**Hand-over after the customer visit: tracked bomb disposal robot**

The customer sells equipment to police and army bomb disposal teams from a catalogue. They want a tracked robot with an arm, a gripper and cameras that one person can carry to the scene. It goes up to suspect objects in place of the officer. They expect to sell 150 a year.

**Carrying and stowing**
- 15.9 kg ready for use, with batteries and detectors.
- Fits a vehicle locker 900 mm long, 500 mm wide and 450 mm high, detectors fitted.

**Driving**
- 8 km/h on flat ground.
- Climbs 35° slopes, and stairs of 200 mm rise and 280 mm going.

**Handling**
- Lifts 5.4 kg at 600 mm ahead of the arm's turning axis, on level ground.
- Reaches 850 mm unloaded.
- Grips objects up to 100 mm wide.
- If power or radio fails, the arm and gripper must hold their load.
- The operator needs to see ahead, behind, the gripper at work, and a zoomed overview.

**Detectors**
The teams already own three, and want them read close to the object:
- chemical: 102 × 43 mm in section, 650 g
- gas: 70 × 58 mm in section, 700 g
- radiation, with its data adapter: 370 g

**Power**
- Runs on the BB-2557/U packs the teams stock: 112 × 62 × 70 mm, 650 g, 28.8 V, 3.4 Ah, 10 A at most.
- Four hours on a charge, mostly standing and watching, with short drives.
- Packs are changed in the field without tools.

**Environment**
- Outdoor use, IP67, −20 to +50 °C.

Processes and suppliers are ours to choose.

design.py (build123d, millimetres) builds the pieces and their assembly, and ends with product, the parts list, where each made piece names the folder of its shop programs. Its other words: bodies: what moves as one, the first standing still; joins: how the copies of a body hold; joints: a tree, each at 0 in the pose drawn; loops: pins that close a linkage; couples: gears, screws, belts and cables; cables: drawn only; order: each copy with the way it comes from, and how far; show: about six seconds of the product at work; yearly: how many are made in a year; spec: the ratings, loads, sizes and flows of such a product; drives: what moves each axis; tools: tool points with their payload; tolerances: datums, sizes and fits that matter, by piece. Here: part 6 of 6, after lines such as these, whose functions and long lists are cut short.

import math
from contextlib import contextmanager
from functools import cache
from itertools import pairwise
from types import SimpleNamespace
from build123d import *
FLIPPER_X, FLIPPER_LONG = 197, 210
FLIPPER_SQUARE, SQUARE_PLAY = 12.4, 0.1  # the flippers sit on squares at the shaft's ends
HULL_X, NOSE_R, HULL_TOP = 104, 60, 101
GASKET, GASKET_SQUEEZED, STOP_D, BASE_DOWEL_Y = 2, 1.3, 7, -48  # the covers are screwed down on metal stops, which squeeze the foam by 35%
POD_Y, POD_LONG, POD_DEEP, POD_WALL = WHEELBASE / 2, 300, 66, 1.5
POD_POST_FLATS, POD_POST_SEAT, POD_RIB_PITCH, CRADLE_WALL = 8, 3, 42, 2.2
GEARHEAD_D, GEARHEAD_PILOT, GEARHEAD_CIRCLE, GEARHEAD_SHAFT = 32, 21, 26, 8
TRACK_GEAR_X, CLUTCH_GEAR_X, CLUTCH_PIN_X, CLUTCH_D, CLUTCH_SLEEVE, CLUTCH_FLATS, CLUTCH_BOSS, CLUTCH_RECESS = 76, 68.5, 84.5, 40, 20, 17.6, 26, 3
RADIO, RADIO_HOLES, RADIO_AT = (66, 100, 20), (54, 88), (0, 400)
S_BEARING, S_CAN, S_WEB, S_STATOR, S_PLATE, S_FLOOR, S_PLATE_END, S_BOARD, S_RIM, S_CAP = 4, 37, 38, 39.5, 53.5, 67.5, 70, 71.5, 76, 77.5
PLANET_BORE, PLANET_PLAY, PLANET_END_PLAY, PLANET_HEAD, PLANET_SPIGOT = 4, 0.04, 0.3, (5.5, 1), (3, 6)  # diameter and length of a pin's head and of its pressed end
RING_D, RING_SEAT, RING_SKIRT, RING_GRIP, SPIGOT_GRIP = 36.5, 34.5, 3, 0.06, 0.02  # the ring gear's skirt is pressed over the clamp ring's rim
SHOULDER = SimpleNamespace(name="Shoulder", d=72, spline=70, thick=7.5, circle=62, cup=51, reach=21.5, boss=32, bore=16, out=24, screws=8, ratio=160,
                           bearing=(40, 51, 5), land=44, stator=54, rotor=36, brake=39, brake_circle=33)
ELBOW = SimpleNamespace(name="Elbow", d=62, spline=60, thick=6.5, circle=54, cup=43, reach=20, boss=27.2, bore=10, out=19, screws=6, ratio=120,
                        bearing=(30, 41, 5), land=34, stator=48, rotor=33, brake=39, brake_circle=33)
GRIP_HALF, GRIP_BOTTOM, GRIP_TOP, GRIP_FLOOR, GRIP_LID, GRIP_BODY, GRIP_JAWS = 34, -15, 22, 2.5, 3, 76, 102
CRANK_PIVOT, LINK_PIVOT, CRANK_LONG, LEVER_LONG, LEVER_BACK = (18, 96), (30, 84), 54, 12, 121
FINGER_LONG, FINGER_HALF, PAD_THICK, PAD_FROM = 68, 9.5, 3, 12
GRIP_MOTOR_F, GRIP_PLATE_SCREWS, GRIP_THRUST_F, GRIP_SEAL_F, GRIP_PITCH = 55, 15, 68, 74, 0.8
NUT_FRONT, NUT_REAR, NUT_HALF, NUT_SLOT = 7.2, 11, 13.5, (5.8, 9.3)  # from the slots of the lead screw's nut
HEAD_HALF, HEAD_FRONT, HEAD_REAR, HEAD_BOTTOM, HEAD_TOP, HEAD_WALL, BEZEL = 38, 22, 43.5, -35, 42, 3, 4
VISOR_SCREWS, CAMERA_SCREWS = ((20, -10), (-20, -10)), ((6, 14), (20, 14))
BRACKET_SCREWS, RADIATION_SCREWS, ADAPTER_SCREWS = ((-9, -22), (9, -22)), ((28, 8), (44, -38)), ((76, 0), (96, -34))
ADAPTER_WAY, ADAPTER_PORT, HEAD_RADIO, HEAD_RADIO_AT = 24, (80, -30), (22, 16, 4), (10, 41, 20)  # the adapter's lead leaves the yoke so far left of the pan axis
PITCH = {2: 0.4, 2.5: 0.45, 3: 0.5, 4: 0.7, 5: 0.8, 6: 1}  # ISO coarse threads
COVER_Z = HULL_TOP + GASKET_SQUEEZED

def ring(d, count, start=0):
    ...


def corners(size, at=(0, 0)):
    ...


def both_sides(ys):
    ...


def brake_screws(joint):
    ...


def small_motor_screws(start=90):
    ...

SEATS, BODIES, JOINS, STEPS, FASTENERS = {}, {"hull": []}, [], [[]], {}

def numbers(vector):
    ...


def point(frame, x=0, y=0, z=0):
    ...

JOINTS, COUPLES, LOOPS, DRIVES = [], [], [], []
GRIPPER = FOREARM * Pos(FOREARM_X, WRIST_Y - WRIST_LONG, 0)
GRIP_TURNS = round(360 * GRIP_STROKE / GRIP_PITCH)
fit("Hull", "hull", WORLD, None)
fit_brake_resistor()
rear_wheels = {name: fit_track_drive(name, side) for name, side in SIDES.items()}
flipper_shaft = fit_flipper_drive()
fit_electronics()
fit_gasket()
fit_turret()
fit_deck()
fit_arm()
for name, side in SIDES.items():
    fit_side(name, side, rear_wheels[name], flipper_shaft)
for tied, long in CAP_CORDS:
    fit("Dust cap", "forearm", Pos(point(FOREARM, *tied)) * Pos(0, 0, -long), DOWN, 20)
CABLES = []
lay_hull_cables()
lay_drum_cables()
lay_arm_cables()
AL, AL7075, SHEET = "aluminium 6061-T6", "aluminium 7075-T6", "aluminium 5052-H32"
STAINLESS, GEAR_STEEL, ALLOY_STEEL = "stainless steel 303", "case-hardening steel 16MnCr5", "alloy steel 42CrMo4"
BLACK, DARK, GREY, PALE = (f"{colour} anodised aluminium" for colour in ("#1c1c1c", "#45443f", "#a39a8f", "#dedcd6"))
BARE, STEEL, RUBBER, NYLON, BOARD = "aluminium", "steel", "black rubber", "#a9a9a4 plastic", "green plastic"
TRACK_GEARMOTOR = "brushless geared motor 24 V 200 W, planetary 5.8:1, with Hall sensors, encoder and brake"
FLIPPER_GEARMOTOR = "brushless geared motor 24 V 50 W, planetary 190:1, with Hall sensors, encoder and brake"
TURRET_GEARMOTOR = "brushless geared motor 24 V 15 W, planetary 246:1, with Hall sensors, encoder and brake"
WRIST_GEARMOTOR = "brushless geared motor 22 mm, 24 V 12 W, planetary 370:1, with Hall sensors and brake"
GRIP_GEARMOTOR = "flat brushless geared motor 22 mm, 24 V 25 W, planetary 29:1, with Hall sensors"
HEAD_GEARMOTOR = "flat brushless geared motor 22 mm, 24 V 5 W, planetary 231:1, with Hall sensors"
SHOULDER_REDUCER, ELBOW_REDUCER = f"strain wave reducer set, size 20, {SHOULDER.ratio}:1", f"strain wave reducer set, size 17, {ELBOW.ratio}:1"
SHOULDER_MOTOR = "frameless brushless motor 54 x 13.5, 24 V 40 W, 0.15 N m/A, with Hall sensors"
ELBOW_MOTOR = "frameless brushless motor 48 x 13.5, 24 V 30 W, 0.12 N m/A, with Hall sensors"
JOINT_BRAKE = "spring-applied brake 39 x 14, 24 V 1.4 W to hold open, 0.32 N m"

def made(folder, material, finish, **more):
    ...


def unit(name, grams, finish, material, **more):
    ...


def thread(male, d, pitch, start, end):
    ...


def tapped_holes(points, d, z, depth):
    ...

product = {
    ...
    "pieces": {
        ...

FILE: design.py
        "Flipper guide": made("flipper_guide", "PA12", NYLON),
        "Flipper skid": made("flipper_skid", "PA12", NYLON),
        "Tip axle": made("tip_axle", STAINLESS, STEEL),
        "Tip roller": made("tip_roller", "acetal (POM)", "black plastic"),
        "Motor mount": made("motor_mount", AL, BARE),
        "Flipper mount": made("flipper_mount", AL, BARE),
        "Pinion bridge": made("pinion_bridge", AL, BARE),
        "Pinion": made("pinion", GEAR_STEEL, STEEL),
        "Axle gear": made("axle_gear", GEAR_STEEL, STEEL),
        "Clutch gear": made("clutch_gear", GEAR_STEEL, STEEL),
        "Clutch hub": made("clutch_hub", ALLOY_STEEL, STEEL, threads=[thread(True, CLUTCH_SLEEVE, 1, (0, 0, -10.5), (0, 0, -4))]),
        "Clutch plate": made("clutch_plate", ALLOY_STEEL, STEEL),
        "Power board": made("power_board", "FR4", BOARD),
        "Drive board": made("drive_board", "FR4", BOARD),
        "Joint board": made("joint_board", "FR4", BOARD),
        "Board insulator": made("board_insulator", "PET", "white plastic"),
        "Turret": made("turret", AL7075, GREY),
        "Cheek cover": made("cheek_cover", SHEET, GREY),
        "Turret gear": made("turret_gear", GEAR_STEEL, STEEL),
        "Turret retainer": made("turret_retainer", SHEET, BARE),
        "Turret plate": made("turret_plate", AL, BARE),
        "Shoulder housing": made("shoulder_housing", AL7075, GREY),
        "Shoulder motor can": made("shoulder_motor_can", AL7075, GREY),
        "Shoulder brake plate": made("shoulder_brake_plate", AL, BARE),
        "Shoulder cap": made("shoulder_cap", AL, GREY),
        "Shoulder flange": made("shoulder_flange", AL7075, BARE),
        "Shoulder clamp ring": made("shoulder_clamp_ring", STAINLESS, STEEL),
        "Shoulder sleeve": made("shoulder_sleeve", AL, BARE),
        "Elbow housing": made("elbow_housing", AL7075, GREY),
        "Elbow motor can": made("elbow_motor_can", AL7075, GREY),
        "Elbow brake plate": made("elbow_brake_plate", AL, BARE),
        "Elbow cap": made("elbow_cap", AL, GREY),
        "Elbow flange": made("elbow_flange", AL7075, BARE),
        "Elbow clamp ring": made("elbow_clamp_ring", STAINLESS, STEEL),
        "Elbow sleeve": made("elbow_sleeve", AL, BARE),
        "Rotor shaft": made("rotor_shaft", STAINLESS, STEEL),
        "Sun gear": made("sun_gear", ALLOY_STEEL, STEEL),
        "Planet gear": made("planet_gear", "phosphor bronze", "bronze"),
        "Planet pin": made("planet_pin", ALLOY_STEEL, STEEL),
        "Ring gear": made("ring_gear", ALLOY_STEEL, STEEL),
        "Wire tube": made("wire_tube", "stainless steel 304", STEEL),
        "Stow pad": made("stow_pad", "rubber EPDM", RUBBER),
        "Lower link": made("lower_link", AL, GREY),
        "Forearm root": made("forearm_root", AL7075, GREY),
        "Root cover": made("root_cover", SHEET, GREY),
        "Forearm tube": made("forearm_tube", AL, GREY),
        "Wrist housing": made("wrist_housing", AL, BLACK),
        "Wrist spindle": made("wrist_spindle", AL7075, BARE),
        "Wrist spacer": made("wrist_spacer", AL, BARE),
        "Wrist cap": made("wrist_cap", AL, BLACK),
        "Gripper body": made("gripper_body", AL, GREY),
        "Gripper lid": made("gripper_lid", AL, GREY),
        "Grip motor plate": made("grip_motor_plate", AL, BARE),

        "Grip screw": made("grip_screw", "stainless steel 420", STEEL, threads=[thread(True, 5, GRIP_PITCH, (0, 0, GRIP_BODY + 2), (0, 0, GRIP_JAWS + 1))]),
        "Grip nut": made("grip_nut", "phosphor bronze", "bronze", threads=[thread(False, 5, GRIP_PITCH, (0, -NUT_FRONT, 0), (0, NUT_REAR, 0))]),
        "Grip crank": made("grip_crank", AL7075, DARK),
        "Grip link": made("grip_link", AL7075, DARK),
        "Finger": made("finger", AL7075, DARK),
        "Finger pad": made("finger_pad", "rubber EPDM", RUBBER),
        "Gripper lamp": made("gripper_lamp", AL, DARK),
        "Wrist camera housing": made("wrist_camera_housing", AL, GREY),
        "Pan housing": made("pan_housing", AL, GREY),
        "Pan lid": made("pan_lid", AL, GREY),
        "Pan gear": made("pan_gear", STAINLESS, STEEL),
        "Pan pinion": made("pan_pinion", STAINLESS, STEEL),
        "Yoke base": made("yoke_base", AL, GREY),
        "Yoke arm": made("yoke_arm", AL, DARK),
        "Tilt pin": made("tilt_pin", STAINLESS, STEEL),
        "Tilt axle": made("tilt_axle", STAINLESS, STEEL),
        "Tilt gear": made("tilt_gear", STAINLESS, STEEL),
        "Head shell": made("head_shell", AL, BLACK),
        "Head bezel": made("head_bezel", AL, DARK),
        "Visor": made("visor", SHEET, BLACK),
        "Head bracket": made("head_bracket", SHEET, BLACK),
        "Chemical hoop": made("chemical_hoop", AL, PALE),
        "Gas hoop": made("gas_hoop", AL, DARK),
        "Gas front hoop": made("gas_front_hoop", AL, GREY),
        "Detector rail": made("detector_rail", AL, PALE),
        "Axle bearing inner ring": {"bought": "BEARING 6902"},
        "Axle bearing outer ring": {"bought": "BEARING 6902"},
        "Hub bearing inner ring": unit("sealed stainless ball bearing S6802-2RS, 15 x 24 x 5", 2.1, STEEL, "stainless steel 440C"),
        "Hub bearing outer ring": unit("sealed stainless ball bearing S6802-2RS, 15 x 24 x 5", 4.9, STEEL, "stainless steel 440C"),
        "Idler bearing inner ring": unit("sealed stainless ball bearing S6901-2RS, 12 x 24 x 6", 3, STEEL, "stainless steel 440C"),
        "Idler bearing outer ring": unit("sealed stainless ball bearing S6901-2RS, 12 x 24 x 6", 7, STEEL, "stainless steel 440C"),
        "Tip bearing inner ring": unit("sealed stainless ball bearing S688-2RS C3, 8 x 16 x 5", 1.2, STEEL, "stainless steel 440C"),
        "Tip bearing outer ring": unit("sealed stainless ball bearing S688-2RS C3, 8 x 16 x 5", 2.6, STEEL, "stainless steel 440C"),
        "Wrist bearing inner ring": {"bought": "BEARING 6804"},
        "Wrist bearing outer ring": {"bought": "BEARING 6804"},
        "Tilt bearing inner ring": {"bought": "BEARING 686"},
        "Tilt bearing outer ring": {"bought": "BEARING 686"},
        "Rotor bearing inner ring": unit("shielded ball bearing 6701, 12 x 18 x 4", 1, STEEL, "steel"),
        "Rotor bearing outer ring": unit("shielded ball bearing 6701, 12 x 18 x 4", 2.1, STEEL, "steel"),
        "Pan bearing inner ring": unit("sealed ball bearing 6704, 20 x 27 x 4", 1.8, STEEL, "steel"),
        "Pan bearing outer ring": unit("sealed ball bearing 6704, 20 x 27 x 4", 4.2, STEEL, "steel"),
        "Turret bearing inner ring": unit("crossed roller bearing 50 x 66 x 8", 24.0, STEEL, "steel"),
        "Turret bearing outer ring": unit("crossed roller bearing 50 x 66 x 8", 56.0, STEEL, "steel"),
        "Shoulder bearing inner ring": unit("crossed roller bearing 40 x 51 x 5", 8.1, STEEL, "steel"),
        "Shoulder bearing outer ring": unit("crossed roller bearing 40 x 51 x 5", 18.9, STEEL, "steel"),
        "Elbow bearing inner ring": unit("crossed roller bearing 30 x 41 x 5", 6.3, STEEL, "steel"),
        "Elbow bearing outer ring": unit("crossed roller bearing 30 x 41 x 5", 14.7, STEEL, "steel"),
        "Thrust bearing shaft washer": unit("thrust ball bearing F6-12M, 6 x 12 x 4.5", 1, STEEL, "steel"),
        "Thrust bearing housing washer": unit("thrust ball bearing F6-12M, 6 x 12 x 4.5", 1.2, STEEL, "steel"),
        "Shaft seal": unit("radial shaft seal 20 x 28 x 6", 4, RUBBER, "rubber NBR"),
        "Track cord": unit("endless heat-set polyester cord tape 32 x 0.6 x 1364", 26, "black plastic", "PET", flexible=True),
        "Flipper cord": unit("endless heat-set polyester cord tape 16 x 0.6 x 706", 7, "black plastic", "PET", flexible=True),
        "Turret O-ring": {"bought": "ORING 54x1.5"},
        "Shoulder O-ring": {"bought": "ORING 44x1.5"},
        "Elbow O-ring": {"bought": "ORING 34x1.5"},
        "Shoulder seam O-ring": {"bought": "ORING 68x1"},
        "Elbow seam O-ring": {"bought": "ORING 58x1"},
        "Pan O-ring": {"bought": "ORING 31x1.5"},
        "Wrist O-ring": {"bought": "ORING 23.5x1.5"},
        "Cartridge O-ring": {"bought": "ORING 30x1"},
        "Grip O-ring": {"bought": "ORING 4x1"},
        "Spigot O-ring": {"bought": "ORING 27x1.5"},
        "Tilt O-ring": {"bought": "ORING 6x1"},
        "Bonded seal M3": unit("bonded seal washer M3, 3.6 x 7.5 x 1", 0.2, STEEL, "steel"),
        "Bonded seal M4": unit("bonded seal washer M4, 4.5 x 7 x 1", 0.2, STEEL, "steel"),
        "Grommet": unit("grommet for a 5 mm hole, bore 3", 0.1, RUBBER, "rubber EPDM"),
        "Wire bush": unit("insulating bush 5 x 4 x 3", 0.1, "white plastic", "PA6"),
        "Harness bush": unit("insulating bush 7 x 6 x 2.5", 0.1, "white plastic", "PA6"),
        "Wire sleeve": unit("insulating bush 3.4 x 2.8 x 4.5", 0.1, "white plastic", "PA6"),
        "Key": unit("parallel key DIN 6885 A 5 x 5 x 12", 2, STEEL, "steel"),
        "Pinion bush": unit("PTFE-lined bush ISO 3547 8 x 10 x 8", 1.7, STEEL, "steel"),
        "Tube bush": unit("polymer plain bush 8 x 10 x 3", 0.2, "grey plastic", "PA6"),
        "Thrust washer": unit("PTFE-lined thrust washer 6 x 12 x 1", 0.6, STEEL, "steel"),
        "Rotor sleeve": unit("silicone sleeve 7 x 4.7 x 5", 0.1, "white rubber", "silicone"),
        "Axle washer": unit("washer ISO 7094 M5", 3.6, STEEL, "steel"),
        "Washer M5": {"bought": "ISO7089 M5"},
        "Washer M4": {"bought": "ISO7089 M4"},
        "Washer M3": {"bought": "ISO7089 M3"},
        "Nut M3": {"bought": "ISO4032 M3"},
        "Port nut": unit("lock nut M12 x 1 for sockets", 3, STEEL, "steel", threads=[thread(False, 12, 1, (0, 0, 0), (0, 0, 4))]),
        "Cable gland": unit("polyamide cable gland M12 x 1.5, IP68", 4, "black plastic", "PA6", threads=[thread(True, 12, 1.5, (0, 0, 0), (0, 0, -8))]),
        "Gland nut": unit("polyamide lock nut M12 x 1.5 for glands", 1, "black plastic", "PA6", threads=[thread(False, 12, 1.5, (0, 0, 0), (0, 0, 5))]),
        "LED": unit("white LED 5 mm with built-in resistor, 12 V 20 mA", 0.3, "clear", "PC"),
        "Friction washer": unit("clutch lining 40 x 20.2 x 1.5", 3, "brown plastic", "phenolic laminate"),
        "Disc spring": unit("disc spring DIN 2093 40 x 20.4 x 2", 14, STEEL, "spring steel"),
        "Lock nut": unit("lock nut DIN 981 KM4", 19, STEEL, "steel", threads=[thread(False, 20, 1, (0, 0, 0), (0, 0, 6))]),
        "Wheel circlip": unit("circlip DIN 471 30 x 1.5", 3.3, STEEL, "spring steel", flexible=True),
        "Circlip": unit("circlip DIN 471 20 x 1.2", 1.3, STEEL, "spring steel", flexible=True),
        "Track gearmotor": unit(TRACK_GEARMOTOR, 365, STEEL, "steel", threads=tapped_holes(ring(GEARHEAD_CIRCLE, 4, 45), 3, 0, -7)),
        "Track gearmotor shaft": unit(TRACK_GEARMOTOR, 10, STEEL, "steel"),
        "Flipper gearmotor": unit(FLIPPER_GEARMOTOR, 345, STEEL, "steel", threads=tapped_holes(ring(GEARHEAD_CIRCLE, 4, 45), 3, 0, -7)),
        "Flipper gearmotor shaft": unit(FLIPPER_GEARMOTOR, 10, STEEL, "steel"),
        "Turret gearmotor": unit(TURRET_GEARMOTOR, 247, STEEL, "steel", threads=tapped_holes(ring(GEARHEAD_CIRCLE, 4, 45), 3, 0, -7)),
        "Turret gearmotor shaft": unit(TURRET_GEARMOTOR, 10, STEEL, "steel"),
        "Wrist gearmotor case": unit(WRIST_GEARMOTOR, 148, STEEL, "steel", threads=tapped_holes(small_motor_screws(), 2, 0, -5)),
        "Wrist gearmotor shaft": unit(WRIST_GEARMOTOR, 3, STEEL, "steel"),
        "Grip gearmotor case": unit(GRIP_GEARMOTOR, 88, STEEL, "steel", threads=tapped_holes(small_motor_screws(), 2, 0, -5)),
        "Grip gearmotor shaft": unit(GRIP_GEARMOTOR, 3, STEEL, "steel"),
        "Pan gearmotor case": unit(HEAD_GEARMOTOR, 88, STEEL, "steel", threads=tapped_holes(small_motor_screws(), 2, 0, -5)),
        "Pan gearmotor shaft": unit(HEAD_GEARMOTOR, 3, STEEL, "steel"),
        "Tilt gearmotor case": unit(HEAD_GEARMOTOR, 88, STEEL, "steel", threads=tapped_holes(small_motor_screws(), 2, 0, -5)),
        "Tilt gearmotor shaft": unit(HEAD_GEARMOTOR, 3, STEEL, "steel"),
        "Shoulder circular spline": unit(SHOULDER_REDUCER, 95, STEEL, "steel"),
        "Shoulder flexspline": unit(SHOULDER_REDUCER, 42, STEEL, "steel"),
        "Shoulder wave generator": unit(SHOULDER_REDUCER, 77, STEEL, "steel"),
        "Shoulder stator": unit(SHOULDER_MOTOR, 110, "copper", "steel"),
        "Shoulder rotor": unit(SHOULDER_MOTOR, 40, STEEL, "steel"),
        "Elbow circular spline": unit(ELBOW_REDUCER, 62, STEEL, "steel"),
        "Elbow flexspline": unit(ELBOW_REDUCER, 27, STEEL, "steel"),
        "Elbow wave generator": unit(ELBOW_REDUCER, 52, STEEL, "steel"),
        "Elbow stator": unit(ELBOW_MOTOR, 80, "copper", "steel"),
        "Elbow rotor": unit(ELBOW_MOTOR, 32, STEEL, "steel"),
        "Shoulder brake magnet": unit(JOINT_BRAKE, 74, STEEL, "steel", threads=tapped_holes(brake_screws(SHOULDER), 3, S_FLOOR, -5)),
        "Shoulder brake disc": unit(JOINT_BRAKE, 3, STEEL, "steel"),
        "Elbow brake magnet": unit(JOINT_BRAKE, 74, STEEL, "steel", threads=tapped_holes(brake_screws(ELBOW), 3, S_FLOOR, -5)),
        "Elbow brake disc": unit(JOINT_BRAKE, 3, STEEL, "steel"),
        "Brake hub": unit("square brake hub 14 x 14 x 4, bore 12 with flats", 2.5, STEEL, "steel"),
        "Spring pin": unit("spring pin ISO 8752 3.5 x 12", 0.6, STEEL, "spring steel"),
        "Link socket": unit("round twelve-pin socket 25 x 8 with crimp contacts, 3 A a pin", 4, "black plastic", "PA6"),
        "Link plug": unit("latching twelve-pin plug 17 x 19, 3 A a pin", 3, "black plastic", "PA6"),
        "Encoder magnet": unit("NdFeB ring magnet 15 x 8 x 4, 1.25 T, magnetised across", 3.8, STEEL, "steel"),
        "Index magnet": unit("rod magnet 2 x 6", 0.15, STEEL, "steel"),
        "Index switch": unit("Hall switch TO-92S with leads, 3 to 24 V", 0.2, "black plastic", "PC"),
        "Generator spacer": unit("spacer ring 12 x 13.5 x 1.5", 0.3, STEEL, "steel"),
        "Board spacer": unit("spacer 6 x 3.2 x 3", 0.2, BARE, "aluminium"),
        "Flipper encoder housing": unit("absolute hollow-shaft encoder, bore 15, 5 V", 18, "black plastic", "PC"),
        "Flipper encoder rotor": unit("absolute hollow-shaft encoder, bore 15, 5 V", 8, STEEL, "steel"),
        "Slip ring housing": unit("capsule slip ring 12.4 mm, 12 ways of 2 A", 8, "black plastic", "PC"),
        "Slip ring rotor": unit("capsule slip ring 12.4 mm, 12 ways of 2 A", 1, "black plastic", "PC"),
        "Turret slip ring housing": unit("capsule slip ring 12.4 mm, 18 ways of 2 A, fit for video", 11, "black plastic", "PC"),
        "Turret slip ring rotor": unit("capsule slip ring 12.4 mm, 18 ways of 2 A, fit for video", 1, "black plastic", "PC"),
        "Wrist slip ring housing": unit("through-bore slip ring 12 x 30 x 15, 8 ways of 2 A", 14, "black plastic", "PC"),
        "Wrist slip ring rotor": unit("through-bore slip ring 12 x 30 x 15, 8 ways of 2 A", 5, "black plastic", "PC"),
        "Camera": unit("sealed colour camera M12 x 1, 12 V 0.5 W", 8, BLACK, "aluminium", threads=[thread(True, 12, 1, (0, 0, 0), (0, 0, -14))]),
        "Drive lamp": unit("sealed LED lamp M12 x 1, 12 V 1 W", 8, BARE, "aluminium", threads=[thread(True, 12, 1, (0, 0, 0), (0, 0, -14))]),
        "Main switch": unit("sealed latching push switch M12 x 1, 36 V 1 A", 8, BLACK, "aluminium", threads=[thread(True, 12, 1, (0, 0, 0), (0, 0, -18))]),
        "Zoom camera": unit("zoom block camera with bus interface, 12 V 3 W", 95, "black plastic", "PC", threads=tapped_holes(CAMERA_SCREWS, 3, HEAD_TOP - HEAD_WALL, -6)),
        "Head window": unit("coated window 29.6 x 33.6 x 1.5", 4, "clear", "glass"),
        "Payload port": unit("sealed M12 panel socket with dust cap", 14, BLACK, "aluminium", threads=[thread(True, 12, 1, (0, 0, 0), (0, 0, -9))]),
        "Payload plug": unit("sealed M12 panel socket with a straight plug", 30, BLACK, "aluminium", threads=[thread(True, 12, 1, (0, 0, 0), (0, 0, -9))]),
        "Arm port": unit("sealed M12 panel socket with a right-angle plug", 12, BARE, "aluminium", threads=[thread(True, 12, 1, (0, 0, 0), (0, 0, -9))]),
        "Adapter plug": unit("sealed right-angle M8 plug, four pins", 4, "black plastic", "TPU", threads=[thread(True, 8, 1, (0, 0, 0), (0, 0, -6))]),
        "Finger sensor": unit("sealed proximity sensor 8 x 14 x 5 with lead, 12 V 10 mA", 2, "black plastic", "PC"),
        "Head radio": unit("short-range radio module 2.4 GHz for payloads, CAN, 12 V 0.3 W", 3, BOARD, "FR4"),
        "Antenna": unit("whip antenna 2.4 GHz on a spring base, M10 x 1", 22, "#b5a57f plastic", "TPE", threads=[thread(True, 10, 1, (0, 0, 0), (0, 0, -8))]),
        "Head antenna": unit("right-angle stub antenna 2.4 GHz, M5", 10, "black plastic", "PC", threads=[thread(True, 5, 0.8, (0, 0, 0), (0, 0, -HEAD_WALL))]),
        "Handle grip": unit("rubber grip for 16 mm tube", 30, RUBBER, "rubber EPDM"),
        "Handle plug": unit("tube end plug 16", 1, RUBBER, "rubber EPDM"),
        "Motor plug": unit("sealing plug 23", 2, "grey rubber", "rubber EPDM"),
        "Battery": unit("BB-2557/U lithium-ion battery 28.8 V 3.4 Ah with protection circuit and thermistor", 650, "#b9a27a plastic", "ABS"),
        "Battery plug": unit("sealed six-pin plug SC-C-179495 for BB-series batteries", 12, RUBBER, "PA6"),
        "Thermal pad": unit("self-adhesive thermal gap pad 10 x 6 x 1.5, 6 W/mK", 0.3, "grey plastic", "silicone"),
        "Battery pad": unit("self-adhesive foam pad 100 x 56 x 3.5", 2.5, RUBBER, "foam"),
        "Pod post": unit("hexagon spacer M4, 8 x 63", 9, BARE, "aluminium", threads=tapped_holes([(0, 0)], 4, 0, 10) + tapped_holes([(0, 0)], 4, POD_DEEP - POD_POST_SEAT, -10)),
        "Door stud": unit("keyhole stud M4, neck 5 x 2.2", 2, STEEL, "steel", threads=[thread(True, 4, PITCH[4], (0, 0, 0), (0, 0, -8))]),
        "Door latch": unit("captive wing screw M4 x 10 with a folding bail", 7, STEEL, "steel", threads=[thread(True, 4, PITCH[4], (0, 0, 0), (0, 0, -10))]),
        "Computer": unit("single-board computer with four video inputs, inertial unit and heat sink, 12 V 10 W", 130, BLACK, "aluminium"),
        "Radio": unit("mesh radio module 2.4 GHz, 12 V 6 W", 120, BARE, "aluminium", threads=tapped_holes(corners(RADIO_HOLES), 3, 0, -7)),
        "Brake resistor": unit("wire-wound resistor in an aluminium case, 2.2 ohm 50 W", 32, BARE, "aluminium"),
        "Junction block": unit("seven-way plug junction", 6, "grey plastic", "PA6"),
        "Motor driver": unit("driver module for a brushless motor and its brake, CAN, 10 to 50 V 3 A", 6, BOARD, "FR4"),
        "Chemical detector": unit("handheld chemical agent detector", 650, "#4b5638 plastic", "PC-ABS"),
        "Gas detector": unit("handheld multi-gas detector with pump", 700, "black plastic", "PC"),
        "Inlet filter": unit("inlet filter 26 mm", 4, "white plastic", "PP"),
        "Radiation detector": unit("pocket radiation detector", 240, "black plastic", "PC", threads=tapped_holes(RADIATION_SCREWS, 3, 0, 6)),
        "Detector adapter": unit("data adapter of the radiation detector", 130, "black plastic", "PC", threads=tapped_holes(ADAPTER_SCREWS, 3, 0, 6) + [thread(False, 8, 1, (*ADAPTER_PORT, 0), (*ADAPTER_PORT, 6))]),
        "Dust cap": unit("dust cap on a cord", 4, RUBBER, "rubber EPDM"),
        **{name: {"bought": standard} for name, standard in FASTENERS.items()},
    },
    "bodies": BODIES,
    # Every screw but the doors' wing screws goes in with thread lock, as does the clutch's nut; it also seals the threads that pass through a wall.
    # Mount dowels, planet pins and the flippers' squares take retaining compound, the arm's covers lie on flange sealant, and grommets and wire holes are potted.
    "joins": JOINS,
    "joints": JOINTS,
    "loops": LOOPS,
    "couples": COUPLES,
    "drives": DRIVES,
    "tools": [{"on": "Gripper body-1", "at": point(GRIPPER, 0, -CRANK_PIVOT[1] - CRANK_LONG - FINGER_LONG / 2), "payload_kg": 5.4}],
    # Rails. Two batteries of 28.8 V, which give 10 A each at most; each comes through a shunt, a 10 A fuse and a diode on the power board. They feed:
    # - the motor rail, 28.8 V. The power board reads both shunts, and holds the drives back over CAN so that no battery gives more than 9 A: 18 A or 518 W in all,
    #   where both tracks at rated torque and full speed and the electronics ask 17 A. The tracks' peak torque is there up to half speed.
    #   Its switch cuts the rail at 9.8 A from either battery, so that computer and radio stay on; and on the operator's stop, on a watchdog fault and
    #   after half a second without radio. The brakes then close. The stop button is on the operator's tablet. The switch turns the rail on through a soft start.
    #   Each branch has a fuse: tracks 15 A, flippers 5 A, turret 3 A, arm 5 A. Above 35 V a chopper burns the braking energy in the resistor.
    # - 12 V, 2 A, from the first converter, for computer, radio, drive camera, drive lamp and rear camera alone.
    # - 12 V, 2 A, from the second converter, through a resetting fuse each to the arm and to the payload ports.
    #   The main switch in the deck's rear wall starts both converters; without 12 V the motor rail is off too.
    # Loads, their drivers and their cables:
    # - track motors, 8 A rated and 15 A peak, over two contacts of 9 A a lead: drive boards 1 and 2; one hybrid lead each for phases, Hall sensors and brake, and one for the encoder
    # - flipper motor, 2 A and 5 A: drive board 3, with a second lead from the flipper shaft's encoder
    # - turret motor, 0.7 A and 2 A: drive board 4, with leads from its encoder and its index switch
    # - the turret's slip ring gives 4 + 4 ways to the motor rail and ground, 2 to 12 V and 2 to CAN, which come from the power board,
    #   and 4 to the video of the wrist and zoom cameras, which goes straight to the computer; 2 are spare
    # - from there a power harness (motor rail and ground) and a signal harness (12 V, CAN and two coaxial video lines) run in five lengths to the junction
    #   in the forearm root. They pass through both joint boards and part at each end of the lower link; the flat plugs, 5.4 wide at most, pass the wire tubes.
    #   On a joint board no two kinds of lead have the same plug
    # - shoulder motor, 1.3 A and 2.4 A, and elbow motor, 1.25 A and 2.4 A, with their brakes, Hall sensors and output encoders: the joint board in each drum
    # - wrist motor with its brake, and pan motor: two drivers beside the junction; the leads of their index switches run with the harnesses beside them
    # - grip motor's driver, wrist camera, lamp and finger sensor: through the wrist's slip ring
    # - tilt motor's driver, zoom camera and head radio: through the pan slip ring and the hollow tilt pin
    # - radiation detector: from its adapter, which takes 12 V and CAN from the pan slip ring
    # - drive camera, drive lamp and rear camera: from the computer; chemical and gas detectors: from the arm port
    "cables": CABLES,
    "tolerances": {  # the flats of the flippers' squares, the dowels of the arm base, and the planet pins' pressed ends
        "Flipper shaft": {"general": "ISO 2768-mK", "features": [
            {"at": numbers((*flat, way * FLIPPER_X)), "place": 0.035} for flat in ring(FLIPPER_SQUARE, 4) for way in (-1, 1)]},
        "Hull": {"general": "ISO 2768-mK", "features": [
            {"at": numbers((*dowel, HULL_TOP - 2)), "size": "H7", "position": 0.03} for dowel in both_sides([BASE_DOWEL_Y])]},
        "Arm base": {"general": "ISO 2768-mK", "features": [
            {"at": numbers((*dowel, COVER_Z + 2)), "size": "H7", "position": 0.03} for dowel in both_sides([BASE_DOWEL_Y])]},
        "Planet pin": {"general": "ISO 2768-mK", "features": [
            {"at": numbers((0, 0, PLANET_SPIGOT[1] / 2)), "d": PLANET_SPIGOT[0] + SPIGOT_GRIP, "size": "js7"}]},
    },
    "order": STEPS[0],
    "show": [
        {"move": {"left track": 200, "right track": 200, "flippers": 20}, "seconds": 1},
        {"move": {"shoulder": 95, "elbow": 70, "turret": 20, "tilt": 20, "pan": -25}, "seconds": 2},
        {"move": {"wrist": 90}, "seconds": 0.6},
        {"move": {"grip": GRIP_TURNS}, "seconds": 0.8},
        {"move": {"shoulder": 45, "elbow": 60, "turret": -40, "tilt": 0, "pan": 30, "flippers": -30}, "seconds": 1.6},
    ],
    "spec": {"grams": 15900, "volts": 28.8, "ip": 67, "run_hours": 4, "use": "vehicle, outdoor", "celsius": [-20, 50]},
}
